To: Design office
Subject: Welding robots for the technical colleges

We buy by open tender for the state's technical colleges and public workshops. Our next framework contract covers 300 sets a year of a six-axis collaborative robot arm for MIG/MAG welding, so that small batches can be welded beside the people who set them up. Cabinet, pendant, wire feeder and power source are separate lots.

The arm needs 886.5 mm of reach and carries 5 kg at its flange, torch and holder included. Each axis should turn at least 150° either way, at 120°/s or more, and a taught point should repeat within 0.1 mm. Trainees must be able to teach points and arc on/off at the torch itself.

Bench tops differ from college to college, but all have four M8 threads at 530 x 158 mm and a free area of 650 x 430 mm. The same robot must also move onto clean, flat steel work of 12 mm or more, without drilling. The complete set may weigh 50 kg at most.

Torches are bought separately: 350 A, gas-cooled, with a plain 36 mm handle, a 34 mm hose and two control leads ending in M8 plugs. They must change without opening the robot. Other tools use ISO 9409-1-50-4-M6. The cabinet supplies 48 V DC, CAN, a safety run line and earth through one six-pole M23 plug; allow 200 W in typical use.

The shops reach 40 °C and are dusty, so we ask for IP54. Welding current must never return through the robot's earth lead.

Our own technicians do the repairs. Any joint must be exchangeable with hand tools, from a small stock of spares. We aim at EUR 12,000 a set, torch excluded.

Regards,
Equipment Purchasing, State Technical Colleges

# The design

**What the stretched arm asks of its joints**

1. **Link lengths.** I split the reach into a 408 mm upper arm, a 376 mm forearm and a 102.5 mm wrist step: 886.5 mm in all. Level and stretched, 5 kg asks 5 x 9.81 x 0.8865 = 43 N m of the shoulder, J2. With the arm's own weight I estimate 122 N m. At J4 the flange lies √(102.5² + 94²) = 139 mm off the axis, so 5 kg asks 6.8 N m, and about 9 N m with the wrist parts. The torch set, 2.1 kg of the 5, hangs farther out: with the other 2.9 kg at the flange I estimate 125 N m at J2 and 12 N m at J4.

**Six axes from two module sizes**

2. **Two joint modules.** J1 to J3 share a large module and J4 to J6 a small one. Six tailored joints would suit each load better, but cost six sets of patterns, moulds and spares. One size throughout also fails: the large gear and motor weigh 1.5 kg more than the small ones, and three of them at the wrist add 14.8 N x (0.784 + 0.784 + 0.887) m = 36 N m. J2 would then need 161 N m.

3. **Gear and motor.** Hat-type strain wave gears have little backlash, carry their own crossed roller bearing and leave the middle open. Turning the circular spline gives 101:1. A 50:1 unit would ask 133 / (51 x 0.75) = 3.5 N m of a 2.3 N m motor.

| | J1–J3 | J4–J6 |
|---|---|---|
| Needed, worst axis | 125 N m | 12 N m |
| Drive limit, working / peak | 133 / 200 N m | 13.5 / 34 N m |
| Motor's rating x 101 x 0.75 | 174 N m | 27 N m |
| Gear, average / repeated | 140 / 204 N m | 14 / 36 N m |
| Module's coupling, estimated | 530 N m | 98 N m |

   At 150°/s the large motor turns at 264 rad/s and gives back 0.15 x 264 = 40 V, which leaves 8 V of the supply. J1, which lifts nothing, is held to 100 N m.

4. **Two encoders per joint.** One ring turns with the motor and one with the output, on either side of a single board. The output ring shows the joint's true angle after power-up.

**Holding the arm when power fails**

5. **Pin brake.** J2's load is 125 / 101 = 1.2 N m at the motor. A spring-applied friction brake could hold that, but it takes more length and holding current than a 2 W solenoid. I use a toothed star and a 6 mm pin. The star slips at 0.175 x 250 N x 2 faces x 24 mm = 2.1 N m, below the gear's momentary 3.6 N m. On J1 a spring of 125 N halves that, for the magnets' sake. Until a tooth meets the pin the arm drops: up to 45° of motor turn, or 7 mm at full reach from J2 alone, which the risk assessment has to cover.

**Wires inside, hose outside**

6. **Drives in the joints.** With drives in the cabinet, each axis needs 12 wires and J1 would pass 72. With a board in each joint, five pass: a power pair, CAN and the run line. They run through still-standing or slow-turning tubes of 18 and 10 mm bore, clear of the rotors.

7. **Welding hose.** At 34 mm it fits neither bore. Two clamps on rods carry it along the forearm and let it slide as the wrist draws on it.

**Links that need no tooling**

8. **Tubes.** A cast upper arm would need its own pattern and core. A 6061 tube, 84 x 6, with two identical turned flanges needs neither; the forearm tube is 76 x 4. Stiffness sets them. Under 5 kg the upper tube adds 33.5 N m x 258 mm / (69 GPa x 1.12 x 10⁶ mm⁴) x 682 mm = 0.08 mm of sag, and the forearm tube 0.02 mm. Of the links, only the elbow, which bends and tapers, is cast.

9. **Joining closed modules.** Once two modules meet, nobody can reach the screws between them from inside. A coupling ring is therefore bolted to one port first. The next module's hub drops into it, and radial cone-point screws draw the hub onto a ledge from outside. An elastic band covers them.

**Standing on a bench and on the work**

10. **Magnets.** Three switchable 3 kN magnets stand on a 166 mm radius. On 12 mm steel, at a friction of 0.15, they resist 3 x 3,000 x 0.15 x 0.166 = 224 N m. With J2's spring, J1's brake would slip at 2.1 x 101 = 212 N m, which leaves 6% for oil, paint or scale. J1 lifts nothing, so its spring has half the force and its drive stops at 100 N m. The brake then slips at 1.05 x 101 = 106 N m.

11. **Bench plate.** Bench tops vary, so a steel plate comes with the set. At 12 mm it would weigh 20 kg and bring the set to 53.5 kg. At 6 mm it weighs 10 kg, but each magnet pulls only about 1.8 kN and friction falls to 134 N m, 26% over J1's 106. Six eccentric stops make up for oil and dust: three work at a time, and without any friction each would take 106 / (3 x 0.129) = 274 N. Against tipping, one magnet over the line through the other two gives 1.8 kN x 249 mm = 448 N m.

**Keeping the arc out of the robot**

12. **Insulation at both ends.** A phenolic plate, sleeves and ceramic dowels part the earthed foot from the base. The plate is 186 mm across and reaches at least 3 mm past the foot's socket boss. At the foot's own 172 mm the boss would overhang it, above a 2 mm air gap that dust can bridge. The plate's rim must be kept clean. A slit phenolic bush parts the torch from its bracket. The foot's M8 screws get only 12 N m, because their heads bear on the sleeves.

13. **Torch and teaching.** The bracket holds a joystick, six keys and two M8 sockets. A torch change takes two clamp screws, two plugs, a snap-on ferrite and the two hose clamps.

14. **Heat and dust.** A large drive board loses an estimated 3.6 W at 12 A. A spreader with 5 K/W leads it to the casting, for a rise of 18 K over that casting. Caps close on foam gaskets, lip seals keep grease in, and the bands lap onto the housings.

**Making 300 sets a year**

- **Housings, foot, elbow:** sand-cast A356, machined on seats and ports. Cores form the hollows. The housings keep about 4 mm of wall round gear and boards, and 3 mm under the bands' edges.
- **Caps and bell covers:** moulded PC-ABS, with draft. With 900 caps of each size a year, moulds pay.
- **Tubes, flanges, rings, hubs, shafts:** turned; bearing seats on the shafts are ground.
- **Brake star:** laser-cut 42CrMo4, hardened. **Brake pin:** turned, case-hardened, ground.
- **Base deck, torch bracket, solenoid bridges:** milled 6061. **Base walls, key panel, bench plate:** laser-cut; only the walls are bent.
- **Bought:** gears, motors, bearings, encoder rings, solenoids, magnets, joystick, sockets, pipe clamps.

**Assembly and service**

1. Build each module on the bench: stator, rotor shaft and end plate from the rear; gear and output hub from the front; then brake, encoders and drive board. J1's brake gets the softer spring, and its housing a red plug.
2. Screw the plate to the bench, set down the magnetic base, and turn the stops against its ears.
3. Bolt on the foot, then work outward from J1. At each joint, plug in the bus, tighten the radial screws and stretch the band over them. J1's cap goes on before the upper arm.
4. Close the other caps and the bell covers; fit bracket, torch and hose supports.
5. To exchange a joint, open its cap, unplug the bus, take off the bands or covers and release the screws beneath. The forearm tube is not glued at the wrist, so the wrist comes off whole.

**Check against the brief**

- **Reach 886.5 mm:** met.
- **5 kg, torch included:** not shown yet. I estimate 125 of 133 N m at J2 and 12 of 13.5 at J4, if whatever joins the 2.1 kg torch set sits at the flange. A further 5 kg on top would exceed both working torques. Hose drag is not in these sums, and the gear bearings' tilting load is to be tested. Before release the sums must be redone with weighed parts and the hose; if they pass a limit, the hose needs a support off the arm.
- **±150° and 120°/s:** met by the bare arm, with ±175° and 150°/s or more. How far the welding hose lets the wrist turn is to be tested. Near the ends of J2 to J4 the arm can reach the bench or itself, so the controller must stop it first, by a collision model of arm, base and bench, which the cabinet's lot must ask for.
- **Repeat within 0.1 mm:** to be tested.
- **Work beside people:** open. Contact forces and the drop at power failure need a risk assessment to ISO 10218-2 and ISO/TS 15066, and the cabinet's lot must ask for safe limits on speed and force.
- **Teaching at the torch, torch change, ISO flange, M23 supply:** met, with keys for points and arc on/off on the bracket, a bush for the 36 mm handle, four M6 on a 50 mm circle, and six poles for the 48 V pair, CAN, run line and earth. The torch's plugs must have 8 and 4 poles, which the buyer has yet to confirm.
- **Bench 650 x 430 mm:** met, at 566 x 379 mm over plate and base.
- **Steel work of 12 mm:** to be tested. The sum gives 224 N m against the 106 at which J1's brake slips, but oil, paint or scale will use up part of that. With its softer spring J1 runs on farther when power fails, which is to be measured.
- **50 kg:** met at an estimated 43.5 kg.
- **200 W, 40 °C, IP54:** to be tested.
- **No welding current in the earth lead:** missed; the layout ensures it only as long as the arm itself doesn't touch the work, which would bridge the insulation. The cabinet's lot must ask for a monitor that cuts the arc at the first current in the earth lead, and the current at which it trips has to be worked out with that lot.
- **Joint exchange:** met by layout, with three spares: a small module, a large one, and a large one with J1's softer spring. The last has a red plug beside its port, where the others have a grey one: its brake slips at 1.05 N m and would let the arm fall at J2, which asks 1.2 N m.
- **EUR 12,000:** not costed; quotes for castings and bought parts must settle it before release. Shared modules, tube links and the thin plate serve it.
- **Weakest piece:** the brake star, if power fails at full speed. With teeth 4 mm wide I estimate a blow of 2.5 kN and 2,500 x 3.7 / (2 x 5.2² / 6) = 1,030 N/mm² at their roots, which leaves little margin. The teeth are therefore 6 mm wide. That adds 12% to the star's weight and about 16% to its inertia, and the blow grows to about 2.8 kN, but the roots see only 2,800 x 3.6 / (2 x 6.9² / 6) = 640 N/mm². To be tested first, as a broken tooth lets the arm fall.

No one should weld with the arm before the cabinet has its monitor, which isn't in the model that follows.

design.py (build123d, millimetres) builds the pieces and their assembly, and ends with product, the parts list, where each made piece names the folder of its shop programs. Its other words: bodies: what moves as one, the first standing still; joins: how the copies of a body hold; joints: a tree, each at 0 in the pose drawn; holds_by: the pair that keeps a setting, or hand, or load; couples: gears, screws, belts and cables; cables: drawn only; order: each copy with the way it comes from, and how far; show: about six seconds of the product at work; stands: false if it is held, hung or bolted down; mounted: what a wall, door or bench holds; yearly: how many are made in a year; spec: the ratings, loads, sizes and flows of such a product; drives: what moves each axis; tools: tool points with their payload; unit: two parts of one bought reducer or screw; harnesses: wires and cables with their ends, holds and runs, cut to length. Part 1 of 4:

FILE: design.py
"""Six-axis welding cobot, 886.5 mm reach and 5 kg payload, with MIG torch, teaching bracket, hose supports and magnetic base."""

import math
from collections import defaultdict
from dataclasses import dataclass
from functools import cache
from typing import NamedTuple

from build123d import *


# ---- Axes
SHOULDER_HEIGHT, UPPER_ARM, FOREARM, ELBOW_STEP, FLANGE_REACH = 122, 408, 376, 121.5, 94
POSE = {"J1": 0, "J2": -13, "J3": 74, "J4": 7, "J5": 0, "J6": -10}  # degrees from the upright zero
TRAVEL, RATIO = 175, 101  # 200 teeth fixed to the housing, 202 on the output


@dataclass(frozen=True)
class Joint:
    """A joint module. Its axis is z, with the output toward -z and the cap toward +z; the side port points along +x at z = 0."""

    name: str
    r: float  # housing and port
    out: float  # to the face that the output is bolted to
    port: float  # to the port's face
    top: float  # to the top of the cap
    rim_z: float  # slanted rim under the cap, on the axis
    rim_angle: float
    bead: float  # height of the cap's bead
    cap_edge: float
    screw: int  # thread, count and circle of the screw rings
    count: int
    port_circle: float
    pilot: float
    dowel: float
    ring_rim: float
    ring_t: float
    ledge: float  # heights over the port's face: of the hub's seat, and of the radial screws
    cone_z: float
    grip: float  # flange under the head of a port screw
    port_screw: int  # screw lengths
    gear_screw: int
    cone_screw: tuple  # thread and length of the coupling's radial screws
    hub_t: float
    hub_boss: float
    hub_dowel: tuple  # diameter, length, circle
    gear_d: float  # hat-type strain wave unit with crossed roller bearing
    gear_len: float
    race_len: float
    gear_circle: float
    spline_d: float
    out_circle: float
    out_count: int
    cam_d: float
    cam_len: float
    nose: float  # the shaft under the wave generator, and under the brake hub
    tail: float
    circlip: tuple  # DIN 471: groove, thickness, collar
    bearing: tuple  # bore, outside, width
    tube_bearing: tuple
    seal: tuple
    lip: float
    stator_d: float
    stator_len: float
    coil_head: float
    rotor_d: float
    slots: int
    poles: int
    rotor_bore: float
    tube: tuple  # outside, bore
    encoder_ring: tuple
    nonius: tuple  # pole pairs and pole width of the master track
    channel: float  # wire channel from the port to the boards
    plate_t: float
    plate_turn: float
    brake_hub: float
    slip_d: float  # outside of the slip spring and its preload ring
    star_d: float  # the star's ring, under its teeth
    solenoid_r: float
    teeth: int
    brake_angle: float
    encoder_angle: float
    posts: int
    post_r: float
    encoder_post_turn: float
    board_flat: float

    z_front = property(lambda j: -j.out + j.ring_t + JOINT_GAP)
    z_radial = property(lambda j: -j.out + j.cone_z)
    z_spline = property(lambda j: -j.out + j.hub_t)
    z_cam = property(lambda j: j.z_spline + 2)
    z_groove = property(lambda j: j.z_cam - j.circlip[1] - 0.1)
    z_collar = property(lambda j: j.z_groove - j.circlip[2])
    z_seal = property(lambda j: j.z_collar - 0.5 - j.seal[2])
    z_mouth = property(lambda j: -j.out + j.ledge - j.hub_boss)
    z_wall = property(lambda j: j.z_spline + j.gear_len)
    z_bearing = property(lambda j: j.z_wall + j.lip)
    z_floor = property(lambda j: j.z_bearing + j.bearing[2])
    z_stack = property(lambda j: j.z_floor + j.lip + j.coil_head)
    stack = property(lambda j: j.stator_len - 2 * j.coil_head)
    z_seat = property(lambda j: j.z_floor + j.lip + j.stator_len + 2)
    z_rear_bearing = property(lambda j: j.z_seat + 0.5)
    z_plate = property(lambda j: j.z_seat + j.plate_t)
    z_encoder = property(lambda j: j.z_plate + LONG_POST)
    z_drive = property(lambda j: j.z_plate + DRIVE_POST)
    top_post = property(lambda j: LONG_POST if j.posts == 4 else SHORT_POST)
    z_boss = property(lambda j: j.z_drive + BOARD_T + j.top_post)
    shaft_bore = property(lambda j: j.tube[0] + 1)
    room_r = property(lambda j: j.gear_d / 2)
    channel_x = property(lambda j: j.stator_d / 2 + 3.5)
    channel_z = property(lambda j: (-j.channel / 2 - 2, j.pilot / 2 - 3))
    slip_ring = property(lambda j: (j.slip_d, j.brake_hub - 4))
    pin_r = property(lambda j: j.solenoid_r - PIN_THROW)
    bus_x = property(lambda j: j.room_r - 7.5)
    rim = property(lambda j: Pos(0, 0, j.rim_z) * Rot(0, -j.rim_angle, 0))
    port_face = property(lambda j: Pos(j.port, 0, 0) * Rot(0, 90, 0))


LARGE = Joint("Large", r=59, out=74, port=66.5, top=82, rim_z=41.5, rim_angle=17, bead=6, cap_edge=6, screw=4, count=12, port_circle=104,
              pilot=94, dowel=3, ring_rim=2.4, ring_t=13.5, ledge=3, cone_z=7.5, grip=8.5, port_screw=16, gear_screw=30, cone_screw=(6, 12), hub_t=11.5, hub_boss=8.5, hub_dowel=(6, 10, 56),
              gear_d=110, gear_len=34, race_len=22, gear_circle=102, spline_d=85, out_circle=77, out_count=16, cam_d=61, cam_len=14, nose=28, tail=25, circlip=(26.6, 1.5, 2.1),
              bearing=(30, 42, 7), tube_bearing=(20, 27, 4), seal=(25, 32, 4), lip=2, stator_d=85, stator_len=36, coil_head=5, rotor_d=54, slots=18, poles=16, rotor_bore=33,
              tube=(20, 18), encoder_ring=(56, 40), nonius=(64, 1.28), channel=24, plate_t=6, plate_turn=25, brake_hub=50, slip_d=54, star_d=54, solenoid_r=36, teeth=8,
              brake_angle=90, encoder_angle=-90, posts=4, post_r=48, encoder_post_turn=12, board_flat=42)
SMALL = Joint("Small", r=39, out=57, port=45.5, top=56, rim_z=29, rim_angle=15, bead=3, cap_edge=4, screw=3, count=8, port_circle=67,
              pilot=58, dowel=2, ring_rim=1.3, ring_t=10, ledge=1.5, cone_z=5.75, grip=6.5, port_screw=12, gear_screw=20, cone_screw=(4, 10), hub_t=8.5, hub_boss=4, hub_dowel=(3, 8, 44),
              gear_d=70, gear_len=23.5, race_len=14, gear_circle=64, spline_d=50, out_circle=44, out_count=8, cam_d=35, cam_len=10, nose=16, tail=16, circlip=(15.2, 1, 1.2),
              bearing=(17, 26, 5), tube_bearing=(12, 18, 4), seal=(15, 21, 3), lip=1.5, stator_d=50, stator_len=20, coil_head=3, rotor_d=29, slots=12, poles=10, rotor_bore=19,
              tube=(12, 10), encoder_ring=(34, 20), nonius=(32, 1.5), channel=16, plate_t=4, plate_turn=40, brake_hub=33, slip_d=33, star_d=36, solenoid_r=25.5, teeth=6,
              brake_angle=120, encoder_angle=-120, posts=3, post_r=29, encoder_post_turn=17, board_flat=24)

# ---- Fasteners: ISO 261 pitches, ISO 273 clearance holes, ISO 4762, ISO 7380 and ISO 10642 heads
# Cap screws are class 12.9. Metal is screwed to metal with medium thread locker; the screws of plastic covers have a locking patch.
PITCH = {1.6: 0.35, 2.5: 0.45, 3: 0.5, 4: 0.7, 5: 0.8, 6: 1, 8: 1.25, 10: 1.5}
CLEAR = {2.5: 2.9, 3: 3.4, 4: 4.5, 5: 5.5, 6: 6.6, 8: 9}
HEAD = {2.5: 4.5, 3: 5.5, 4: 7, 5: 8.5, 6: 10, 8: 13}
KEY = {2.5: 2, 3: 2.5, 4: 3, 5: 4, 6: 5, 8: 6}
LOW_KEY = {2.5: 1.5, 3: 2, 4: 2.5, 5: 3, 6: 4, 8: 5}
BUTTON = {3: 5.7, 6: 10.5}
SINK = {2.5: 5.6, 3: 6.72, 4: 8.96, 5: 11.2}
POINT = {4: 0.4, 6: 1.5}  # ISO 4027: the flat on a 90 degree point
NUT_H, WASHER = 5, (16, 8.4, 1.6)  # ISO 4035 M10, ISO 7089 M8
SUNK = 0.25  # countersunk heads lie this far under a round face
HEAD_ROOM = 0.4  # cap heads lie this far under a seating face

# ---- Cut edges that a hand meets
EDGE_BREAK = 0.4  # chamfer on the plate, the deck and the foot

# ---- Sizes shared by both modules
FIT, CLOSE_FIT, PRESS, GUIDE_PRESS, TUBE_PRESS, LEAD_IN, JOINT_GAP = 0.04, 0.02, 0.01, 0.02, 0.03, 0.5, 0.5
PILOT_LEN, DOWEL_LEN, SHAFT_FLAT, BAND_T, BAND_GRIP, BAND_LAND = 2.5, 8, 0.5, 1, 0.3, 2.5
HUB_FIT, DRAW_IN, DRIVE_PIN_ANGLE, CARRIER_ANGLE = 0.1, 0.2, 120, 220
BOARD_T, DRIVE_POST, LONG_POST, SHORT_POST, POST_STUD, POST_ROOM = 1.6, 30, 18, 10, 6, 7.6
CAP_WALL, CAP_FLOOR, GASKET_T, GASKET_GAP = 2.2, 2, 3, 2
SENSOR_H, AIR_GAP, SCALE_T, TRACK_PITCH = 0.9, 0.4, 1.5, 3.6
BOSS_H, SPRING_H, STAR_Z, STAR_T, SHAFT_END, TUBE_END = 2.7, 0.7, 6.5, 2, 12.3, 26.6  # heights over the end plate, but for the bearing spring's own height and the star's thickness
PRELOAD_Z, PRELOAD_T, SET_SCREW_Z = 5.7, 2.5, 10.5
MOTOR_FACE, OUTPUT_FACE = LONG_POST - SENSOR_H - AIR_GAP, LONG_POST + BOARD_T + SENSOR_H + AIR_GAP
HUB_TOP, CARRIER_SCREW_Z = MOTOR_FACE - SCALE_T, (OUTPUT_FACE + SCALE_T + TUBE_END) / 2
PIN_GUIDE = (6, 10, 10)  # DIN 179: bore F7, outside n6, length
CATCH_H, CATCH_SPAN = STAR_Z - 0.5, (-6.5, 10.5)  # the span is radial, about the pin's head
PIN_D, PIN_LEN = PIN_GUIDE[0] - 0.03, PIN_GUIDE[2] - 0.3  # the brake pin's head
PIN_NECK, PIN_THROW, PIN_THREAD = 1.6, 2, 3  # its neck: thread size, offset from the head's axis, depth in the plunger
TOOTH_W, TOOTH_WAIST, TOOTH_ROOT_R, TOOTH_TIP_R, TIP_ROOM = 6, 5, 7, 0.3, 0.4  # the star's teeth, and their room beside the neck
FLANK_R, FLANK_SHIFT = 4.5, 0.3  # a tooth's hollow flank, whose centre lies outside the head's circle by the shift
GROMMET_HOLE, GROMMET_D, GROMMET_BORE, GROMMET_NECK, KEYHOLE = 12, 15, 2.8, 2, 6
BRIDGE, BRIDGE_FOOT, BRIDGE_T, BRIDGE_FEET = (13, 31), 3.5, 3, [(3, -12), (3, 12)]
SOLENOID_D, SOLENOID_LEN, BRAKE_STROKE, PLUNGER_ROD = 13, 15, 2.5, 3.2
PAD, PAD_AT, PAD_GAP = (20, 20, 2), (0.5, -22.5), 1.5  # under the power transistors of J1 to J3
SPREADER_W, SPREADER_LEGS, SPREADER_GATE, SPREADER_SIDE, SPREADER_T, SPREADER_BOSS = 34, (-51.5, -42.8), 13, -13, 5, (14, -31)

# ---- Ribs of the large cap, and the plug beside each port's seam
RIB_PITCH, RIB_W, RIB_DEPTH = 6, 2.6, 0.6
BLANK_HEAD, BLANK_HOLE, BLANK_INSET = (4, 1.2), (2, 2.2), 2.3

# ---- Sockets on the boards: reference, middle of the mouth, and the angle that it faces
SOCKETS = {"Large": {"shaft power": ("J1", -23, 0, 0), "port power": ("J2", 33, 5, 0), "shaft CAN": ("J3", 0, 17, -90), "port CAN": ("J4", 40, 16.5, 0),
                     "motor": ("J5", 33, -11, 0), "encoder": ("J6", 0, -40, -90), "brake": ("J7", -11, 33, 0), "wrist power": ("J8", -16, 13, 0)},
           "Small": {"shaft power": ("J1", -16, -5.8, 20), "port power": ("J2", 20.2, -2.5, 0), "shaft CAN": ("J3", 6.8, -11.8, 120), "port CAN": ("J4", 22, -10.6, 0),
                     "motor": ("J5", 21.5, 7.5, 0), "encoder": ("J6", -11.5, -19.9, -120), "brake": ("J7", -20.3, 13.1, 30)},
           "Tool": {"shaft power": ("J1", -9, 0, 0), "shaft CAN": ("J3", -6, -10.4, 60), "outlet 1": ("J4", 12, -13, 90), "outlet 2": ("J5", -5.3, 16.9, -30)},
           "Key": {"keys": ("J1", 0, 0, 180)}}
PHASES, CAN_NETS = ("PHASE_U", "PHASE_V", "PHASE_W"), ("CANH", "CANL", "+48V_RUN")
KEY_NETS = ("+24V", "FREE_DRIVE", "POINT", "LINE", "CURVE", "ARC_ON", "ARC_OFF")
STICK_NETS = ("+24V", "STICK_CANH", "GND", "STICK_CANL")
ENCODER_NETS = ("+5V", "GND", "SCK", "MISO", "MOSI", "CS_MOTOR", "CS_OUTPUT")

# ---- Links
FOOT_D, FOOT_TOP_D, FOOT_T, FOOT_CIRCLE, FOOT_FLOOR = 172, 166, 26, 146, 12
FOOT_H, SOCKET_Y, SOCKET_Z, SOCKET_W = SHOULDER_HEIGHT - LARGE.out, 87, 28, 44
SOCKET_H = FOOT_H - 2
ARM_D, ARM_WALL, ARM_FLANGE_D, ARM_SPIGOT, ARM_PIN_Z, ARM_BORE = 84, 6, 112, 24, 9, 58
ARM_TUBE = UPPER_ARM - 2 * (LARGE.port + LARGE.grip)
BELL_LEN, BELL_SKIRT, BELL_WALL, BELL_SCREW_R, BELL_SCREWS = 33, 14, 2, 49.5, (15, 75, 105, 165)
BELL_BORE, BELL_TAPER = ARM_D + 0.8, 0.3
BELL_SHUT_OFF = 3  # draft inside the skirt, along whose edge the mould's halves shut on each other
FORE_D, FORE_WALL, FORE_START, FORE_SPIGOT, FORE_PIN_Z, FORE_BAND = 76, 4, 70, 16, 5, 8
FORE_TUBE = FOREARM - SMALL.port - SMALL.ring_t - FORE_START
ELBOW_FACE, ELBOW_THROAT = ELBOW_STEP - LARGE.out, 5
ELBOW_WALLS = [(0, 14, 14), (15, 13, 10), (30, 12, 7), (45, 11, 6), (60, 10, 6), (75, 10, 7), (90, 10, 10)]  # angle, wall at the throat, wall at the back
FLANGE_D, FLANGE_LEN, FLANGE_FLOOR, TOOL_SOCKET_Z, TOOL_SOCKETS = 76, FLANGE_REACH - SMALL.out, 14, 26, (0, 60)
ISO_SPIGOT, ISO_RECESS, ISO_CIRCLE, ISO_STEP = 63, 31.5, 50, 6  # ISO 9409-1-50-4-M6
TOOL_BOARD_D, TOOL_BOARD_Z, TOOL_BOARD_CIRCLE, SOCKET_TAIL, TOOL_SOCKET_TAIL = 56, 17, 48, 10, 6
TOOL_BOARD_LAND, TOOL_BOARD_RELIEF = 6, 1.5  # width and height of the lands on which the board stands

# ---- Magnetic base
PLATE, PLATE_AT = (566, 375, 6), (2, -12)
PLATE_SCREWS, PLATE_SCREWS_Y, DECK_DOWEL = (530, 158), -34, 7
BASE_H, BASE_TURN, DECK_T, DECK_R, DECK_SIDE, WALL_T = 80, -68, 12, 98, 90, 6
MAGNET, MAGNET_R, MAGNET_TOP = (48, 84, 42), 166, 19
WALL_LIFT, WALL_BEND_R, EAR_H, EAR_SCREWS, DECK_SCREWS = 3, 10, 41, [(-8, 13), (-8, 31), (12, 22)], (-32, 0, 32)
KEEPER_D, KEEPER_Z, KEEPER_T, KEEPER_TAB, KEEPER_SCREWS = 92, 68, 4, (84, 30), (32, 22)
ISOLATOR_D, ISOLATOR_T, SLEEVE_D, SLEEVE_FLANGE = 186, 2, 10, (16, 2)  # the plate reaches past the foot's socket boss
STOP_D, STOP_H, STOP_THROW, STOP_X = 16, 10.5, 2, -35

# ---- Welding equipment
SPACER_D, SPACER_T, STEM_D = 66, 10, 32
STEM_BORE = (25, 80)
BRACKET_W, BRACKET_T, BRACKET_Z, BRACKET_FLAT, BRACKET_ARM, BRACKET_BEND = 60, 25, -99, 78, 130, 17
CLAMP_LEN, CLAMP_NOSE, CLAMP_SIDE, CLAMP_GAP, CLAMP_SCREW_Y, CLAMP_GRIP = 27, 26, 13, 1.25, 24, 10
LOCATING_PIN, LOCATING_DEPTH, BUSH_PIN_DEPTH = 6, 7, 12.5
STICK_X, STICK_PLATE, STICK_SCREWS, STICK_WELL, STICK_CAN, LEAD_D = 54, 40, 32, (28, 18), 10, 5
PANEL, PANEL_X, PANEL_SCREWS, KEY_BOARD, KEY_PITCH, KEY_D = (78, 50, 2), 51, (70, 42), (44, 32), (13, 14), 9
KEYS_X, KEY_SOCKET_X, KEY_SOCKET_TAIL, KEY_WELL = PANEL_X + 9, PANEL_X - 24, 3, (64, 26, 18)
TORCH_D, TORCH_BELOW, TORCH_ABOVE, BUSH_D, FERRULE_LEN, RELIEF_LEN, RELIEF_LEAN = 36, 35, 146, 40, 34, 76, 7
PLUG_LEN, BOOT, BOOT_Z, BOOT_PITCH, BOOT_SLANT, BOOT_SLEEVE = 32, (28, 9, 6), 124, 11, 40, 12
NECK_D, NECK_LEN, NECK_R, NECK_BEND, NECK_END, NUT_LEN, NOZZLE_LEN = 14, 194, 100, 24, 42, 14, 68
HOSE_D, HOSE_CLAMP_D, LINER_T, STRAP_T, STRAP_GAP, ROD_D, ROD_BOSS, ROD_DEPTH = 34, 36, 2, 2, 3, 10, 11, 10
SUPPORTS = [("Long rod", 301, 0, 210), ("Short rod", 94, -14, 102)]  # place along the forearm, turn about it, length

FLIP = Rot(180, 0, 0)
UP = (Align.CENTER, Align.CENTER, Align.MIN)
DOWN = (Align.CENTER, Align.CENTER, Align.MAX)


# ---- Features that many pieces use
class Holes(NamedTuple):
    """Like holes. Each place lies in a hole's mouth, with z out of the metal. Kinds: drill, tap, ream, flat (a counterbore)."""

    kind: str
    d: float
    depth: float
    places: list
    sink: float = 0
    pitch: float = 0

    lead = property(lambda h: h.pitch or PITCH[h.d])
    core = property(lambda h: round(h.d - h.lead + 0.001, 1))
    core_depth = property(lambda h: h.depth + 1.6 * h.lead)


def sin(angle):
    return math.sin(math.radians(angle))


def cos(angle):
    return math.cos(math.radians(angle))


def tan(angle):
    return math.tan(math.radians(angle))


def circle_of(d, count, start=0.0, on=Location()):
    """Places on a bolt circle."""
    return [on * Rot(0, 0, start + k * 360 / count) * Pos(d / 2, 0, 0) for k in range(count)]


def radial(r, z, count, start=0.0, on=Location()):
    """Places round a cylinder, facing outward."""
    return [place * Pos(0, 0, z) * Rot(0, 90, 0) for place in circle_of(2 * r, count, start, on)]


def lifted(places, by):
    return [place * Pos(0, 0, by) for place in places]


def counterbored(m, seats, through, depth):
    """Clearance holes under these screw seats, and counterbores over them."""
    return [Holes("flat", HEAD[m] + 0.5, depth, lifted(seats, depth)), Holes("drill", CLEAR[m], through, seats)]


def countersunk(m, places, through, sunk=SUNK):
    return Holes("drill", CLEAR[m], through, places, sink=SINK[m] + 2 * sunk)


def corners(points):
    """An outline of (r, z) corners; a third number chamfers that corner."""
    out = []
    for before, point, after in zip([points[-1], *points], points, [*points[1:], points[0]]):
        if len(point) == 2:
            out.append(point)
            continue
        for other in (before, after):
            share = point[2] / math.dist(point[:2], other[:2])
            out.append((point[0] + (other[0] - point[0]) * share, point[1] + (other[1] - point[1]) * share))
    return out


def outline(points, plane=Plane.XZ):
    return Face(Wire.make_polygon([plane.from_local_coords(p) for p in corners(points)]))


def turned(points, mode=Mode.ADD):
    revolve(outline(points), Axis.Z, mode=mode)


def ring_profile(outside, bore, z, height):
    return [(bore / 2, z), (outside / 2, z), (outside / 2, z + height), (bore / 2, z + height)]


def drill(all_holes):
    for h in all_holes:
        r = h.d / 2
        mouth = [(h.sink / 2 + 0.2, 0.2), (r, r - h.sink / 2)] if h.sink else [(r, 0.3)]
        floor = [(h.core / 2, -h.depth), (h.core / 2, -h.core_depth), (0, -h.core_depth)] if h.kind == "tap" else [(0, -h.depth)]
        with Locations(*h.places):
            add(Solid.revolve(outline([(0, 0.2), *mouth, (r, -h.depth), *floor]), 360, Axis.Z), mode=Mode.SUBTRACT)


def hexagon(across_flats, z=0.0):
    with BuildSketch(Plane.XY.offset(z)) as sketch:
        RegularPolygon(across_flats / 2, 6, major_radius=False)
    return sketch.sketch


def dowel_place(j, face=Location()):
    return circle_of(j.port_circle, 1, 90 / j.count, face)


def port_holes(j, face):
    """The tapped ring and the dowel hole of a port."""
    return [Holes("tap", j.screw, j.port_screw - j.grip + 1.6 * PITCH[j.screw], circle_of(j.port_circle, j.count, 0, face)),
            Holes("ream", j.dowel, DOWEL_LEN - 3, dowel_place(j, face))]


def zero_hole(x, r):
    return Holes("drill", *BLANK_HOLE, [Pos(x - BLANK_INSET, 0, r)])


def port_seats(j, face=Location()):
    return circle_of(j.port_circle, j.count, 0, face * Pos(0, 0, j.grip))


def dowel_socket(j, face=Location()):
    return Holes("drill", j.dowel + 0.1, 4, [place * FLIP for place in dowel_place(j, face)])


def pilot_profile(j, z, bore):
    """The spigot that enters a port, under the face at z."""
    return [(bore / 2, z - PILOT_LEN, LEAD_IN), ((j.pilot - FIT) / 2, z - PILOT_LEN, LEAD_IN), ((j.pilot - FIT) / 2, z)]


def pilot_bore(j):
    """The recess of a port, under z = 0."""
    r = j.pilot / 2
    return Solid.revolve(outline([(0, 0), (r + LEAD_IN, 0), (r, -LEAD_IN), (r, -PILOT_LEN - 1), (0, -PILOT_LEN - 1)]), 360, Axis.Z)


def post_places(j, z):
    return circle_of(2 * j.post_r, j.posts, 180 / j.posts, Pos(0, 0, z))


def encoder_posts(j, z):
    """The encoder board has posts of its own, so that no push on the cap reaches the sensors."""
    return [Rot(0, 0, j.encoder_post_turn) * place for place in post_places(j, z)]


def plate_screws(j, z):
    return circle_of(j.stator_d / 2 + j.room_r, j.posts, j.plate_turn, Pos(0, 0, z))


def brake_place(j):
    """On the catch, under the solenoid."""
    return Rot(0, 0, j.brake_angle) * Pos(j.solenoid_r, 0, j.z_plate + CATCH_H)


def guide_place(j):
    """The mouth of the brake pin's bush."""
    return brake_place(j) * Pos(-PIN_THROW, 0)


# ---- Joint module: made pieces
@cache
def tee(j, more=0):
    """The housing's skin: a barrel and a slightly tapered port, blended. Each end is longer by more."""
    with BuildPart() as part:
        with Locations((0, 0, j.z_front - more - 8)):
            Cylinder(j.r, j.top - j.z_front + 2 * more + 8, align=UP, rotation=(0, 0, 180))
        with Locations(Rot(0, 90, 0)):
            Cone(j.r - 1.5, j.r + 1.5 * more / j.port, j.port + more, align=UP)
        fillet(part.edges().filter_by(GeomType.BSPLINE), 3)
        split(bisect_by=Plane.XY.offset(j.z_front - more), keep=Keep.TOP)
        split(bisect_by=Plane(j.rim).offset(more), keep=Keep.BOTTOM)
    return part.part


def styling_seam(j):
    """The fine wavy groove round the front of the housing."""
    wave = [(-j.r - 1, j.z_front + BAND_LAND + 1), (-0.55 * j.r, 0.66 * j.z_front), (0, 0.5 * j.z_front), (0.42 * j.r, 0.56 * j.z_front)]
    with BuildPart() as part:
        with BuildSketch(Plane.XZ):
            with BuildLine():
                low, high = Spline(*wave), Spline(*[(x, z + 0.8) for x, z in wave])
                Line(low @ 0, high @ 0)
                Line(low @ 1, high @ 1)
            make_face()
        extrude(amount=j.r + 1, both=True)
        Cylinder(j.r - 0.4, 4 * j.r, mode=Mode.SUBTRACT)
    return part.part


def port_pocket(j):
    """The cored hollow of the port, down to the barrel's wall."""
    with BuildPart() as part:
        with Locations(Rot(0, 90, 0)):
            Cylinder(j.pilot / 2 - 2, j.port, align=UP)
        Cylinder(j.r, 4 * j.r, rotation=(0, 0, 180), mode=Mode.SUBTRACT)
        fillet(part.edges().filter_by(GeomType.BSPLINE), 2)
    return part.part


def housing_bores(j):
    """Gear seat, bearing seat, stator seat and board room"""
    seat, stator = j.bearing[1] / 2, j.stator_d / 2
    return [(0, j.z_front), (j.room_r + LEAD_IN, j.z_front), (j.room_r, j.z_front + LEAD_IN), (j.room_r, j.z_wall), (seat - 2, j.z_wall),
            (seat - 2, j.z_bearing - SPRING_H), (seat, j.z_bearing - SPRING_H), (seat, j.z_floor, LEAD_IN), (stator - 1.5, j.z_floor), (stator - 1.5, j.z_stack),
            (stator, j.z_stack), (stator, j.z_seat, LEAD_IN), (j.room_r, j.z_seat), (j.room_r, j.top), (0, j.top)]


def barrel_holes(j):
    return [Holes("tap", j.screw, j.gear_screw - j.race_len + 1.5, circle_of(j.gear_circle, j.count, 180 / j.count, Pos(0, 0, j.z_wall) * FLIP)),
            Holes("tap", 3, 13 - j.plate_t, plate_screws(j, j.z_seat)), Holes("drill", CLEAR[3], 3, post_places(j, j.z_seat) + encoder_posts(j, j.z_seat))]


@cache
def make_housing(j):
    seam, pocket = styling_seam(j), port_pocket(j)
    with BuildPart() as part:
        add(tee(j))
        add(seam, mode=Mode.SUBTRACT)
        turned(housing_bores(j), Mode.SUBTRACT)
        turned(ring_profile(2 * (j.r - BAND_T + BAND_LAND), 2 * (j.r - BAND_T), j.z_front, BAND_LAND), Mode.SUBTRACT)  # land for the band's edge
        add(pocket, mode=Mode.SUBTRACT)
        add(j.port_face * pilot_bore(j), mode=Mode.SUBTRACT)
        with BuildSketch(Plane.YZ.offset(j.channel_x)):
            with Locations((0, sum(j.channel_z) / 2)):
                RectangleRounded(j.channel, j.channel_z[1] - j.channel_z[0], j.channel / 2 - 1)
        extrude(amount=j.port - j.channel_x, mode=Mode.SUBTRACT)
        drill([*port_holes(j, j.port_face), *barrel_holes(j), zero_hole(j.port, j.r)])
    return part.part


def cap_dome(j, inset):
    """The cap's drafted side and rounded top, inset from its outside."""
    with BuildPart() as part:
        Cone(j.r + 0.4 - inset, j.r + 0.4 - inset - (j.top - inset) * tan(1.2), j.top - inset, align=UP)
        fillet(part.edges().sort_by(Axis.Z)[-1], j.cap_edge - inset)
    return part.part


@cache
def make_cap(j):
    rim = Plane(j.rim).offset(GASKET_GAP)
    with BuildPart() as bead:
        add(cap_dome(j, -1))
        split(bisect_by=rim.offset(j.bead), keep=Keep.BOTTOM)
    with BuildPart() as part:
        add(cap_dome(j, 0))
        add(bead.part)
        add(cap_dome(j, CAP_WALL), mode=Mode.SUBTRACT)
        split(bisect_by=rim, keep=Keep.TOP)
        with Locations(*post_places(j, j.z_boss)):  # screw wells that stand on the board posts
            Cone(4.4, 4.6, j.top - 1 - j.z_boss, align=UP)
            Cylinder(CLEAR[3] / 2, CAP_FLOOR, align=UP, mode=Mode.SUBTRACT)
        with Locations(*post_places(j, j.z_boss + CAP_FLOOR)):
            Cone(3.1, 3.3, j.top - j.z_boss - CAP_FLOOR, align=UP, mode=Mode.SUBTRACT)
        if j is LARGE:  # ribbed top with a plain field in the middle; the grooves run out over the rounded edge
            with BuildSketch(Plane.XY.offset(j.top)):
                with GridLocations(RIB_PITCH, 0, 17, 1):
                    Rectangle(RIB_W, 2 * j.r)
                Rectangle(5 * RIB_PITCH, 70, mode=Mode.SUBTRACT)
                with Locations(*post_places(j, 0)):
                    Circle(5.6, mode=Mode.SUBTRACT)
            extrude(amount=-RIB_DEPTH, mode=Mode.SUBTRACT)
    return part.part


@cache
def make_gasket(j):
    """Closed-cell EPDM foam on the slanted rim, squeezed by a third when the cap stands on its posts"""
    with BuildPart() as part:
        with BuildSketch():
            Ellipse(j.r / cos(j.rim_angle), j.r)
            Ellipse((j.room_r + 0.5) / cos(j.rim_angle), j.room_r + 0.5, mode=Mode.SUBTRACT)
        extrude(amount=GASKET_T)
    return part.part


def coupling_bore(j):
    return j.hub_dowel[2] - 2 * j.hub_dowel[0]


def coupling_profile(j):
    z, seat = -j.out, j.r - BAND_T
    return [*pilot_profile(j, z, coupling_bore(j)), (j.r, z, 0.3), (j.r, z + j.ring_rim), (seat, z + j.ring_rim), (seat, z + j.ring_t),
            (j.pilot / 2, z + j.ring_t, LEAD_IN), (j.pilot / 2, z + j.ledge), (coupling_bore(j) / 2, z + j.ledge, LEAD_IN)]


def coupling_screws(j, r, above=0.0):
    """Midway between the port screws."""
    return radial(r, j.z_radial + above, j.count, 180 / j.count)


def spline_circle(j, z):
    return circle_of(j.out_circle, j.out_count, 0 if j.out_count == j.count else 180 / j.out_count, Pos(0, 0, z) * FLIP)


def hub_dowel_place(j):
    """Between two of the hub's screws."""
    return circle_of(j.hub_dowel[2], 1, 180 / j.count if j.out_count == j.count else 0, Pos(0, 0, j.ledge - j.out))[0]


def coupling_holes(j):
    face, m = Pos(0, 0, -j.out), j.cone_screw[0]
    return [*counterbored(j.screw, port_seats(j, face), j.grip, j.ring_t - j.grip), dowel_socket(j, face),
            Holes("tap", m, j.r - BAND_T - j.pilot / 2 + 2.5 * PITCH[m], coupling_screws(j, j.r - BAND_T))]


@cache
def make_coupling_ring(j):
    """Bolted to the neighbour's port; its rim is the bright line at each joint. Its bore alone centres the output hub, and one dowel in a radial slot clocks it.
    Cone-point screws bear on the near flanks of the hub's seats and draw it onto the ledge: 29 kN at 4 N m a screw (large), 9 kN at 1.2 N m (small).
    Ledge and cones then hold 530 and 98 N m without play, against the gears' momentary 360 and 70 N m."""
    d = j.hub_dowel[0]
    with BuildPart() as part:
        turned(coupling_profile(j))
        with BuildSketch(Plane(hub_dowel_place(j))), Locations((1 - d, 0)):
            SlotCenterToCenter(2 * d, d + FIT)
        extrude(amount=-j.ledge - PILOT_LEN, mode=Mode.SUBTRACT)
        drill(coupling_holes(j))
    return part.part


def band_width(j):
    return j.ring_t - j.ring_rim + JOINT_GAP + BAND_LAND - 0.3


@cache
def make_band(j, width):
    """Elastic band over a ring of radial screws; its bore is under size, so that it grips. At a joint it bridges the gap, and its greased edge seals on the housing's land."""
    with BuildPart() as part:
        turned(ring_profile(2 * j.r, 2 * (j.r - BAND_T - BAND_GRIP), 0, width))
    return part.part


def hub_profile(j):
    z, r, tube, boss = j.ledge - j.out, (j.pilot - HUB_FIT) / 2, (j.tube[0] - PRESS - TUBE_PRESS) / 2, j.tube[0] / 2 + 3
    spline, seal = (j.spline_d + CLOSE_FIT) / 2, j.seal[1] / 2
    return [(j.tube[1] / 2, j.z_mouth, 0.7), (boss, j.z_mouth, LEAD_IN), (boss, z), (r, z, LEAD_IN), (r, j.z_spline + 2, 0.3), (spline, j.z_spline + 2, 0.3), (spline, j.z_spline),
            (seal, j.z_spline, LEAD_IN), (seal, j.z_seal), (tube, j.z_seal, 0.3), (tube, j.z_mouth + 1), (j.tube[1] / 2, j.z_mouth + 1)]


def hub_seats(j):
    return spline_circle(j, j.ledge - j.out + j.screw + HEAD_ROOM)


def hub_holes(j):
    (d, length, _), m, sunk = j.hub_dowel, j.cone_screw[0], j.screw + HEAD_ROOM
    return [*counterbored(j.screw, hub_seats(j), j.hub_t - j.ledge - sunk, sunk), Holes("ream", d - PRESS, length / 2, [hub_dowel_place(j) * FLIP]),
            Holes("drill", 1.5, m / 2, coupling_screws(j, j.pilot / 2, DRAW_IN), sink=m)]


@cache
def make_output_hub(j):
    """Screwed to the circular spline on flange sealant; its lip seal shuts the gear's grease in"""
    with BuildPart() as part:
        turned(hub_profile(j))
        drill(hub_holes(j))
    return part.part


def tube_profile(outside, bore, z0, z1, edge):
    return [(bore / 2, z0, edge), (outside / 2, z0, edge), (outside / 2, z1, edge), (bore / 2, z1, edge)]


def cable_tube_profile(j, stock=0.0):
    """stock: left on the outside for grinding."""
    r, bore, z0, z1 = (j.tube[0] - PRESS) / 2 + stock, j.tube[1] / 2, j.z_mouth + 1, j.z_plate + TUBE_END
    return [(bore, z0, 0.3), (r, z0, 0.3 + stock), (r, z1, 0.3 + stock), (bore, z1, 0.3)]


@cache
def make_cable_tube(j):
    """Pressed into the output hub and steadied by a bearing in the brake hub. It keeps the wires off the rotor and turns the output encoder's ring"""
    with BuildPart() as part:
        turned(cable_tube_profile(j))
    return part.part


def shaft_seats(j):
    """Diameter, from and to of the ground faces: for the seal, the wave generator and the two bearings."""
    z_nose, seat = j.z_cam + j.cam_len, j.bearing[0] + PRESS
    return [(j.seal[0] - FIT, j.z_seal + 0.6, j.z_collar), (j.nose + PRESS, j.z_collar, z_nose), (seat, z_nose, j.z_floor), (seat, j.z_rear_bearing, j.z_plate + PRELOAD_Z)]


def shaft_profile(j, stock=0.0):
    """stock: left on the seats for grinding."""
    (land, z_tip, _), (nose, _, z_nose), _, (seat, _, z_hub) = [(d / 2 + stock, z0, z1) for d, z0, z1 in shaft_seats(j)]
    tail, rotor, bore, z_end = (j.tail - CLOSE_FIT) / 2, (j.rotor_bore - FIT) / 2, j.shaft_bore / 2, j.z_plate + SHAFT_END
    return [(bore, z_tip), (land, z_tip, 0.4 + stock), (land, j.z_collar), (nose, j.z_collar, 0.3), (nose, z_nose), (seat, z_nose, 0.2), (seat, j.z_floor), (rotor, j.z_floor),
            (rotor, j.z_floor + 2), (rotor + 1.5, j.z_floor + 2), (rotor + 1.5, j.z_stack), (rotor, j.z_stack), (rotor, j.z_rear_bearing, 0.3),
            (seat, j.z_rear_bearing), (seat, z_hub, 0.2), (tail, z_hub), (tail, z_end, 0.3), (bore, z_end)]


def shaft_flats(j):
    """Height, from and to of the flats for the wave generator and the brake hub's set screw."""
    return [(j.nose / 2 - SHAFT_FLAT, j.z_collar, j.z_cam + j.cam_len - 1), (j.tail / 2 - SHAFT_FLAT, j.z_plate + SET_SCREW_Z - 2, j.z_plate + SHAFT_END)]


def shaft_slot(j):
    """Width and depth of the slot for the brake hub's drive pin."""
    return j.dowel + FIT, SHAFT_END - SET_SCREW_Z + j.dowel / 2 + 0.3


@cache
def make_rotor_shaft(j):
    """Hollow motor shaft"""
    with BuildPart() as part:
        turned(shaft_profile(j))
        turned(ring_profile(j.nose + 1, j.circlip[0], j.z_groove, j.z_cam - j.z_groove), Mode.SUBTRACT)
        for x, z0, z1 in shaft_flats(j):
            with Locations((x + 1, 0, z0)):
                Box(2, j.nose, z1 - z0, align=UP, mode=Mode.SUBTRACT)
        with Locations(Rot(0, 0, DRIVE_PIN_ANGLE) * Pos(j.tail / 2, 0, j.z_plate + SHAFT_END)):
            Box(6, *shaft_slot(j), align=DOWN, mode=Mode.SUBTRACT)
    return part.part


def end_plate_profile(j):
    seat, spigot, z_lip = (j.bearing[1] + CLOSE_FIT) / 2, (j.stator_d - CLOSE_FIT) / 2, j.z_rear_bearing + j.bearing[2]
    inner, outer = (j.pin_r + x for x in CATCH_SPAN)
    return [(seat, j.z_seat - 1.5, LEAD_IN), (spigot, j.z_seat - 1.5, 0.3), (spigot, j.z_seat), (j.room_r - 0.5, j.z_seat, 0.3), (j.room_r - 0.5, j.z_plate, 0.3),
            (outer, j.z_plate), (outer, j.z_plate + CATCH_H), (inner, j.z_plate + CATCH_H), (inner, j.z_plate + BOSS_H),
            (seat - 2.5, j.z_plate + BOSS_H), (seat - 2.5, z_lip), (seat, z_lip)]


def end_plate_holes(j):
    return [Holes("drill", CLEAR[3], j.plate_t, plate_screws(j, j.z_plate)), Holes("tap", 3, j.plate_t + 3, post_places(j, j.z_plate) + encoder_posts(j, j.z_plate) + spreader_screws(j.z_plate) * (j is LARGE)),
            Holes("tap", 2.5, 7, [brake_place(j) * Pos(*foot) for foot in BRIDGE_FEET]), Holes("ream", PIN_GUIDE[1] - GUIDE_PRESS, CATCH_H + j.plate_t + 2, [guide_place(j)])]


def end_plate_field(j):
    """What is milled down to the plate: all but the bearing's boss and the catch, which holds the brake pin's bush."""
    with BuildSketch() as sketch:
        Circle(j.pin_r + CATCH_SPAN[1] + 8)
        Circle(j.bearing[1] / 2 + 3, mode=Mode.SUBTRACT)
        Rectangle(2 * j.r, BRIDGE[1], rotation=j.brake_angle, align=(Align.MIN, Align.CENTER), mode=Mode.SUBTRACT)
        fillet(sketch.vertices().filter_by(lambda v: abs(v.Y) > 0.01).sort_by_distance((0, 0, 0))[:2], 5.5)
    return sketch.sketch


def end_plate_notch(j):
    """Way for the motor leads and the bus wires."""
    with BuildSketch() as sketch:
        with Locations((j.stator_d / 2 - 7 + 20, 0)):
            RectangleRounded(40, j.channel + 6, 5.5)
    return sketch.sketch


@cache
def make_end_plate(j):
    """Carries the rear bearing, the brake and the board posts. The catch grips the pin's bush, also when warm, over its whole length, up to 0.5 under the star, and bears 5.6 kN"""
    field = Pos(0, 0, j.z_plate) * end_plate_field(j)
    with BuildPart() as part:
        turned(end_plate_profile(j))
        extrude(field, CATCH_H, dir=(0, 0, 1), mode=Mode.SUBTRACT)
        extrude(end_plate_notch(j), j.top, mode=Mode.SUBTRACT)
        drill(end_plate_holes(j))
    return part.part


def brake_screws(j, z):
    return [place * FLIP for place in circle_of(j.brake_hub - 8.4, 3, 60, Pos(0, 0, z))]


def drive_pin(j, r):
    return radial(r, SET_SCREW_Z, 1, DRIVE_PIN_ANGLE)


def brake_hub_profile(j):
    r, spigot, pilot = j.brake_hub / 2, j.brake_hub / 2 - 2.1, (j.encoder_ring[1] - FIT) / 2
    seat, z_seat, z_top = (j.tube_bearing[1] - PRESS) / 2, MOTOR_FACE - j.tube_bearing[2], MOTOR_FACE - 0.3
    return [(j.tail / 2, PRELOAD_Z, 0.2), (spigot, PRELOAD_Z, 0.3), (spigot, STAR_Z + STAR_T), (r, STAR_Z + STAR_T), (r, HUB_TOP, 0.3),
            (pilot, HUB_TOP), (pilot, z_top, 0.3), (seat, z_top, 0.3), (seat, z_seat), (j.tail / 2, z_seat)]


def brake_hub_holes(j):
    wall = (j.brake_hub - j.tail) / 2
    return [Holes("tap", 2.5, 4.5, brake_screws(j, PRELOAD_Z)), Holes("tap", 3, wall + 1.5, radial(j.brake_hub / 2, SET_SCREW_Z, 1)),
            Holes("ream", j.dowel - PRESS, wall + 1, drive_pin(j, j.brake_hub / 2))]


@cache
def make_brake_hub(j):
    """A pin in the shaft's slot drives it, and a wave spring presses the phosphated star on its flange. The star slips at 2.1 N m (large)
    or 0.35 N m (small): over the 1.2 and 0.1 N m that hold the loaded arm, under the gears' momentary 3.6 and 0.7 N m.
    J1 holds no weight: its soft spring lets the star slip at 1.05 N m, before the base turns on its magnets"""
    with BuildPart() as part:
        turned(brake_hub_profile(j))
        drill(brake_hub_holes(j))
    return part.part


def carrier_profile(j):
    bore, sleeve, pilot, r = (j.tube[0] + CLOSE_FIT) / 2, j.tube[0] / 2 + 0.9, (j.encoder_ring[1] - FIT) / 2, j.encoder_ring[1] / 2 + 2.5
    return [(bore, MOTOR_FACE, 0.2), (sleeve, MOTOR_FACE), (sleeve, OUTPUT_FACE + 0.3), (pilot, OUTPUT_FACE + 0.3, 0.3), (pilot, OUTPUT_FACE + SCALE_T),
            (r, OUTPUT_FACE + SCALE_T), (r, TUBE_END, 0.2), (bore, TUBE_END)]


def carrier_holes(j):
    r = max(point[0] for point in carrier_profile(j))
    return [Holes("tap", 3, r - j.tube[0] / 2 + 1.5, radial(r, CARRIER_SCREW_Z, 1))]


@cache
def make_encoder_carrier(j):
    """Holds the output's ring face down over the encoder board, which lies between it and the motor's ring.
    Its sleeve is stood on the tube's bearing before it is locked: that sets the air gap, whatever the gear's length"""
    with BuildPart() as part:
        turned(carrier_profile(j))
        drill(carrier_holes(j))
    return part.part


@cache
def make_brake_star(j):
    """Its teeth reach past the middle of the brake pin's head, and meet it with a hollow flank.
    The narrow ring is light, and springs when it is stopped from full speed"""
    rim, tip, flank_y = j.star_d / 2, j.solenoid_r - PIN_NECK / 2 - TIP_ROOM, TOOTH_WAIST / 2 + FLANK_R
    flank_x, first = math.sqrt((j.pin_r + FLANK_SHIFT) ** 2 - flank_y ** 2), j.brake_angle + 180 / j.teeth
    with BuildPart() as part:
        with BuildSketch() as sketch:
            Circle(rim)
            with PolarLocations(0, j.teeth, first):
                Rectangle(tip, TOOTH_W, align=(Align.MIN, Align.CENTER))
            fillet(sketch.vertices().filter_by(lambda v: abs(v.Y) > 0.01 and math.hypot(v.X, v.Y) < rim + 0.01), TOOTH_ROOT_R)
            with PolarLocations(0, j.teeth, first), Locations((flank_x, -flank_y), (flank_x, flank_y)):
                Circle(FLANK_R, mode=Mode.SUBTRACT)
            fillet(sketch.vertices().filter_by(lambda v: math.hypot(v.X, v.Y) > tip), TOOTH_TIP_R)
            Circle(j.slip_ring[1] / 2, mode=Mode.SUBTRACT)
        extrude(amount=STAR_T)
    return part.part


def pin_head_profile(top=0.0, stock=0.0):
    """top: where the blank ends before its neck is turned. stock: left on the head for grinding."""
    r = PIN_D / 2 + stock
    return [(0, -PIN_LEN), (r, -PIN_LEN, LEAD_IN + stock), (r, top), (0, top)]


def pin_neck_profile():
    top = BRIDGE_FOOT + PIN_THREAD
    return [(0, 0), (PIN_NECK / 2, 0), (PIN_NECK / 2, top, 0.25), (0, top)]


@cache
def make_brake_pin():
    """Drawn released, with its hardened head in the bush under the star; without power the solenoid's spring lifts the head between the teeth.
    The neck stands at the head's outer rim, clear of the teeth, and keeps it from turning; the bush takes the star's blow.
    The neck is screwed into the plunger on thread locker until the released head is level with the soles of the bridge"""
    with BuildPart() as part:
        turned(pin_head_profile())
        revolve(Pos(PIN_THROW, 0) * outline(pin_neck_profile()), Axis((PIN_THROW, 0, 0), (0, 0, 1)))
    return part.part


def preload_holes(j):
    return [countersunk(2.5, brake_screws(j, 0), PRELOAD_T + 1, 0)]


@cache
def make_preload_ring(j):
    """Screwed solid to the hub, it holds the slip spring at its working height"""
    with BuildPart() as part:
        turned(ring_profile(j.slip_ring[0], j.bearing[0] + 0.6, 0, PRELOAD_T))
        drill(preload_holes(j))
    return part.part


def bridge_outline():
    with BuildSketch() as sketch:
        RectangleRounded(*BRIDGE, 3.4)
    return sketch.sketch


def bridge_holes():
    top = BRIDGE_FOOT + BRIDGE_T
    return [Holes("drill", CLEAR[2.5], top, [Pos(*foot, top) for foot in BRIDGE_FEET]), Holes("tap", 8, BRIDGE_T + 1.5, [Pos(0, 0, top)], pitch=0.75)]

@cache
def make_solenoid_bridge():
    """Holds the solenoid over the star's rim"""
    with BuildPart() as part:
        extrude(Pos(0, 0, BRIDGE_FOOT) * bridge_outline(), BRIDGE_T)
        with Locations(*BRIDGE_FEET):
            Cylinder(3, BRIDGE_FOOT, align=UP)
        drill(bridge_holes())
    return part.part


def spreader_screws(z):
    return [Pos(side * (SPREADER_W + SPREADER_GATE) / 4, sum(SPREADER_LEGS) / 2, z) for side in (-1, 1)]


SPREADER_TOP, SPREADER_SEAT, SPREADER_RELIEF = DRIVE_POST - PAD_GAP, 25, (LARGE.encoder_ring[1] / 2 + 3.5, TUBE_END + 0.4)


def spreader_outline():
    """The encoder cable passes through the gate between its legs."""
    (back, front), end, half = SPREADER_LEGS, PAD_AT[1] + PAD[1] / 2, SPREADER_W / 2
    with BuildSketch() as sketch:
        Polygon((-half, back), (half, back), (half, end), (SPREADER_SIDE, end), (SPREADER_SIDE, front + 6), (-half, front + 2), align=None)
        fillet(sketch.vertices().sort_by_distance((SPREADER_SIDE, front + 6, 0))[0], 5.5)
        with Locations((0, back - 5)):
            RectangleRounded(SPREADER_GATE, 2 * (front - back + 7), 5.5, mode=Mode.SUBTRACT)
    return sketch.sketch


def spreader_holes():
    return [*counterbored(3, spreader_screws(SPREADER_SEAT), SPREADER_SEAT, SPREADER_TOP - SPREADER_SEAT), Holes("tap", 2.5, PAD_GAP + SPREADER_T + 1, [Pos(*SPREADER_BOSS, DRIVE_POST)])]


@cache
def make_heat_spreader():
    """Leads the power stage's heat from a gap pad under the drive board to the end plate, on which it stands in thermal paste: 5 K/W from the transistors to the casting.
    The board is screwed to its boss, which keeps the pad squeezed"""
    with BuildPart() as part:
        extrude(spreader_outline(), SPREADER_TOP)
        with Locations((0, SPREADER_LEGS[1], 0)):
            Box(2 * SPREADER_W, LARGE.r, SPREADER_TOP - SPREADER_T, align=(Align.CENTER, Align.MIN, Align.MIN), mode=Mode.SUBTRACT)
        Cylinder(*SPREADER_RELIEF, align=UP, mode=Mode.SUBTRACT)  # clears the encoder carrier
        with Locations((*SPREADER_BOSS, SPREADER_TOP)):
            Cylinder(2.5, PAD_GAP, align=UP)
        drill(spreader_holes())
    return part.part


def round_board(j, hole, notch_from, posts):
    """A board round the cable bore, with flats for the wires and a notch for the solenoid."""
    with BuildPart() as part:
        with BuildSketch():
            Circle(j.room_r - 1.5)
            with Locations(*[Rot(0, 0, angle) * Pos(j.board_flat + 20, 0) for angle in (0, j.encoder_angle)]):
                RectangleRounded(40, j.channel + 18, 2, mode=Mode.SUBTRACT)
            with Locations(Rot(0, 0, j.brake_angle) * Pos(notch_from + 20, 0)):
                RectangleRounded(40, SOLENOID_D + 3, 2, mode=Mode.SUBTRACT)
            Circle(hole / 2, mode=Mode.SUBTRACT)
            with Locations(*posts):
                Circle(1.6, mode=Mode.SUBTRACT)
        extrude(amount=BOARD_T)
    return part.part


@cache
def make_drive_board(j):
    blank = round_board(j, GROMMET_HOLE, j.solenoid_r - 2.5, post_places(j, 0))
    with BuildPart() as part:
        add(blank)
        if j is LARGE:
            with Locations(SPREADER_BOSS):
                Cylinder(1.35, BOARD_T, align=UP, mode=Mode.SUBTRACT)
        for _, x, y, angle in (SOCKETS[j.name][name] for name in (["wrist power"] if j is LARGE else ["shaft power", "port power"])):
            with Locations(Pos(x, y) * Rot(0, 0, angle) * Pos(-3.2, 0)), GridLocations(0, 2.5, 1, 2):  # pegs of a Nano-Fit socket
                Cylinder(0.85, BOARD_T, align=UP, mode=Mode.SUBTRACT)
    return part.part


@cache
def make_encoder_board(j):
    """The bus comes up from the port, with its plugs on, through the window beside the tongue, and is then slid sideways into the keyhole."""
    blank, open_side = round_board(j, j.tube[0] + 4, j.solenoid_r - 7.5, encoder_posts(j, 0)), -math.copysign(1, SOCKETS[j.name]["motor"][2])
    with BuildPart() as part:
        add(blank)
        with BuildSketch():
            with Locations((j.bus_x, 0)):
                Rectangle(16, KEYHOLE + 5)
            Circle(j.room_r - 1.5, mode=Mode.INTERSECT)
        extrude(amount=BOARD_T)
        with BuildSketch():
            with Locations((j.bus_x, 0)):
                Circle(KEYHOLE / 2)
            with Locations((j.bus_x, open_side * KEYHOLE / 2)):
                Rectangle(KEYHOLE - 1.6, KEYHOLE)
            with Locations(*post_places(j, 0)), Locations((4, 0)):  # the drive board's posts pass without touching
                SlotCenterToCenter(8, POST_ROOM)
        extrude(amount=BOARD_T, mode=Mode.SUBTRACT)
    return part.part


# ---- Joint module: bought pieces
def raceway(j, gap):
    """The vee in which the crossed rollers run, from the front to the rear."""
    r, z, size = j.spline_d / 2 + gap, j.z_wall - j.race_len / 2 - 1, j.race_len / 6
    return [(r, z - size), (r + size, z), (r, z + size)]


def gear_seats(j):
    return circle_of(j.gear_circle, j.count, 180 / j.count, Pos(0, 0, j.z_wall - j.race_len) * FLIP)


def spline_threads(j):
    return Holes("tap", j.screw, j.port_screw - 3, spline_circle(j, j.z_spline))


@cache
def make_flexspline(j):
    """The hat with the crossed roller bearing's outer race; it is screwed to the housing on flange sealant."""
    cup, r, z = j.cam_d / 2, (j.gear_d - CLOSE_FIT) / 2, j.z_wall
    with BuildPart() as part:
        turned([(cup, j.z_cam), (cup + 0.7, j.z_cam), (cup + 0.7, z - 1.5), (j.spline_d / 2 + 0.03, z - 1.5), *raceway(j, 0.03)[::-1],
                (j.spline_d / 2 + 0.03, z - j.race_len), (r, z - j.race_len, LEAD_IN), (r, z, LEAD_IN), (j.spline_d / 2, z), (j.spline_d / 2, z - 0.7), (cup, z - 0.7)])
        drill([Holes("drill", CLEAR[j.screw], j.race_len, gear_seats(j))])
    return part.part


@cache
def make_circular_spline(j):
    """The rigid ring with the inner race."""
    bore, r = j.cam_d / 2 + 0.9, j.spline_d / 2
    with BuildPart() as part:
        turned([(bore, j.z_spline), (r, j.z_spline, LEAD_IN), *raceway(j, 0), (r, j.z_wall - 2.5), (bore, j.z_wall - 2.5)])
        drill([spline_threads(j)])
    return part.part


@cache
def make_wave_generator(j):
    """A light press fit on the shaft's flat, behind a circlip; two threads take a puller."""
    with BuildPart() as part:
        turned(tube_profile(j.cam_d - 0.1, j.nose, j.z_cam, j.z_cam + j.cam_len, 0.25))
        with Locations((j.nose / 2 + FIT, 0, j.z_cam + 0.5)):
            Box(2 * SHAFT_FLAT, j.nose / 2, j.cam_len - 2, align=UP)
        drill([Holes("tap", 2.5, 6, circle_of(j.nose + 6, 2, 90, Pos(0, 0, j.z_cam) * FLIP))])
    return part.part


@cache
def make_circlip(j):
    groove, thickness, _ = j.circlip
    with BuildPart() as part:
        with BuildSketch():
            with Locations((-0.5, 0)):
                Circle(groove / 2 + 1.8 * thickness)
            with Locations(*[(groove / 2 + 1.6, y) for y in (-2.2, 2.2)]):
                Circle(1.9)
                Circle(0.85, mode=Mode.SUBTRACT)
            Circle(groove / 2, mode=Mode.SUBTRACT)
            with Locations((groove / 2, 0)):
                Rectangle(10, 1, mode=Mode.SUBTRACT)
        extrude(amount=thickness)
    return part.part


@cache
def make_shaft_seal(j):
    """Its lip points toward the grease."""
    r, outside, width = j.seal[0] / 2, j.seal[1] / 2 + 0.05, j.seal[2]
    with BuildPart() as part:
        turned([(r + 0.6, 0), (outside, 0, 0.3), (outside, width), (outside - 1, width), (outside - 1, 1), (r + 1.3, 1), (r + 0.7, width - 0.3), (r + 0.1, width - 0.3), (r - 0.2, width - 0.9)])
    return part.part


@cache
def make_grommet():
    """Its neck grips the bus under the drive board, and its bell leads the wires over the hole's edge."""
    r, waist, bore = GROMMET_D / 2, GROMMET_HOLE / 2 + 0.1, GROMMET_BORE / 2
    with BuildPart() as part:
        turned([(bore, -GROMMET_NECK, 0.3), (r, -GROMMET_NECK, 0.8), (r, 0), (waist, 0), (waist, BOARD_T), (r, BOARD_T), (r, BOARD_T + 0.8, 0.3),
                (waist - 0.6, BOARD_T + 0.8), (bore + 1.4, 1), (bore, -0.4)])
    return part.part


@cache
def make_edge_grommet():
    r, waist, bore = KEYHOLE / 2 + 1.2, KEYHOLE / 2 + 0.1, GROMMET_BORE / 2
    with BuildPart() as part:
        turned([(bore, -1.2, 0.3), (r, -1.2, 0.5), (r, 0), (waist, 0), (waist, BOARD_T), (r, BOARD_T), (r, BOARD_T + 1.2, 0.5), (bore, BOARD_T + 1.2, 0.3)])
    return part.part


@cache
def make_tube_grommet():
    """Grips the tool's wires in the mouth of J6's tube."""
    plug = SMALL.tube[1] / 2 + 0.1
    with BuildPart() as part:
        turned([(1.1, -1, 0.4), (plug + 1.4, -1, 0.3), (plug + 1.4, 0), (plug, 0), (plug, 4, 0.6), (1.1, 4, 0.8)])
    return part.part


@cache
def make_blanking_plug():
    (head, height), shank, length = BLANK_HEAD, BLANK_HOLE[0] / 2 + 0.1, BLANK_HOLE[1] - 0.2
    with BuildPart() as part:
        turned([(0, -length), (shank, -length, 0.3), (shank, 0), (head / 2, 0), (head / 2, height), (0, height)])
        fillet(part.edges().filter_by(GeomType.CIRCLE).sort_by(Axis.Z)[-1], 0.8)
    return part.part


@cache
def make_stator(j):
    bore = j.rotor_d + 1
    with BuildPart() as part:
        turned(ring_profile(j.stator_d - FIT, bore, j.z_stack, j.stack))
        with BuildSketch(Plane.XY.offset(j.z_stack - j.coil_head)):
            with PolarLocations((j.stator_d + bore - 3) / 4, j.slots):
                RectangleRounded((j.stator_d - bore) / 2 - 3, math.pi * bore / j.slots - 1, 2)
        extrude(amount=j.stator_len)
    return part.part


@cache
def make_rotor(j):
    with BuildPart() as part:
        turned(tube_profile(j.rotor_d, j.rotor_bore, j.z_stack, j.z_stack + j.stack, 0.4))
        with Locations((0, 0, j.z_stack)), PolarLocations(j.rotor_d / 2, j.poles):
            Box(4, 1, j.stack, align=UP, mode=Mode.SUBTRACT)
    return part.part


@cache
def make_bearing_ring(sizes, inner):
    bore, outside, width = sizes
    seat, r = (bore if inner else outside) / 2, bore / 2 + 0.16 * (outside - bore) + (0 if inner else 0.03)
    with BuildPart() as part:
        turned([(seat, 0, 0.3), (r, 0, 0.3), (r, 0.3 * width), (r + 0.2 * width, width / 2), (r, 0.7 * width), (r, width, 0.3), (seat, width, 0.3)])
    return part.part


@cache
def make_ring(outside, bore, height):
    """Encoder rings, washers and the end of the torch's cable."""
    with BuildPart() as part:
        turned(ring_profile(outside, bore, 0, height))
    return part.part


@cache
def make_solenoid():
    nose = PLUNGER_ROD / 2 + 0.07
    with BuildPart() as part:
        turned([(nose, -BRIDGE_T), (4, -BRIDGE_T), (4, 0), (SOLENOID_D / 2, 0), (SOLENOID_D / 2, SOLENOID_LEN, 0.5), (1.27, SOLENOID_LEN),
                (1.27, 10 + BRAKE_STROKE), (3, 10 + BRAKE_STROKE), (3, 4), (nose, 4)])
    return part.part


def plunger_thread():
    return Holes("tap", PIN_NECK, PIN_THREAD + 1, [Pos(0, 0, -BRIDGE_T) * FLIP])


@cache
def make_solenoid_plunger():
    """Drawn energised. A push on its tail frees an unpowered joint."""
    rod = PLUNGER_ROD / 2
    with BuildPart() as part:
        turned([(0, -BRIDGE_T), (rod, -BRIDGE_T), (rod, 4), (2.9, 4), (2.9, 10), (1.2, 10), (1.2, SOLENOID_LEN + 1), (0, SOLENOID_LEN + 1)])
        drill([plunger_thread()])
    return part.part


@cache
def make_gap_pad():
    with BuildPart() as part:
        Box(*PAD, align=UP)
    return part.part


@cache
def make_post(length):
    """M3 brass standoff with a stud."""
    with BuildPart() as part:
        extrude(hexagon(5.5), length)
        Cylinder(1.5, POST_STUD, align=DOWN)
        drill([Holes("drill", 3, 7.5, [Pos(0, 0, length)])])
    return part.part


# ---- Standard parts
@cache
def make_screw(standard, m, length):
    tip = [(m / 2, -length, (m - POINT[m]) / 2 if standard == "ISO4027" else 0.1 * m), (0, -length)]
    if standard == "ISO4762":
        top, key, head = m, KEY[m], [(HEAD[m] / 2, m, 0.1 * m), (HEAD[m] / 2, 0), (m / 2, 0)]
    elif standard == "ISO7380":
        top, key, head = 0.55 * m, LOW_KEY[m], [(0.45 * m, 0.55 * m), (0.42 * BUTTON[m], 0.33 * m), (BUTTON[m] / 2, 0.1 * m), (BUTTON[m] / 2, 0), (m / 2, 0)]
    elif standard == "ISO10642":
        top, key, head = 0, LOW_KEY[m], [(SINK[m] / 2, 0), (m / 2, (m - SINK[m]) / 2)]
    else:
        top, key, head = 0, m / 2, [(m / 2, 0)]
    with BuildPart() as part:
        turned([(0, top), *head, *tip])
        extrude(hexagon(key, top), -0.45 * m, mode=Mode.SUBTRACT)
    return part.part
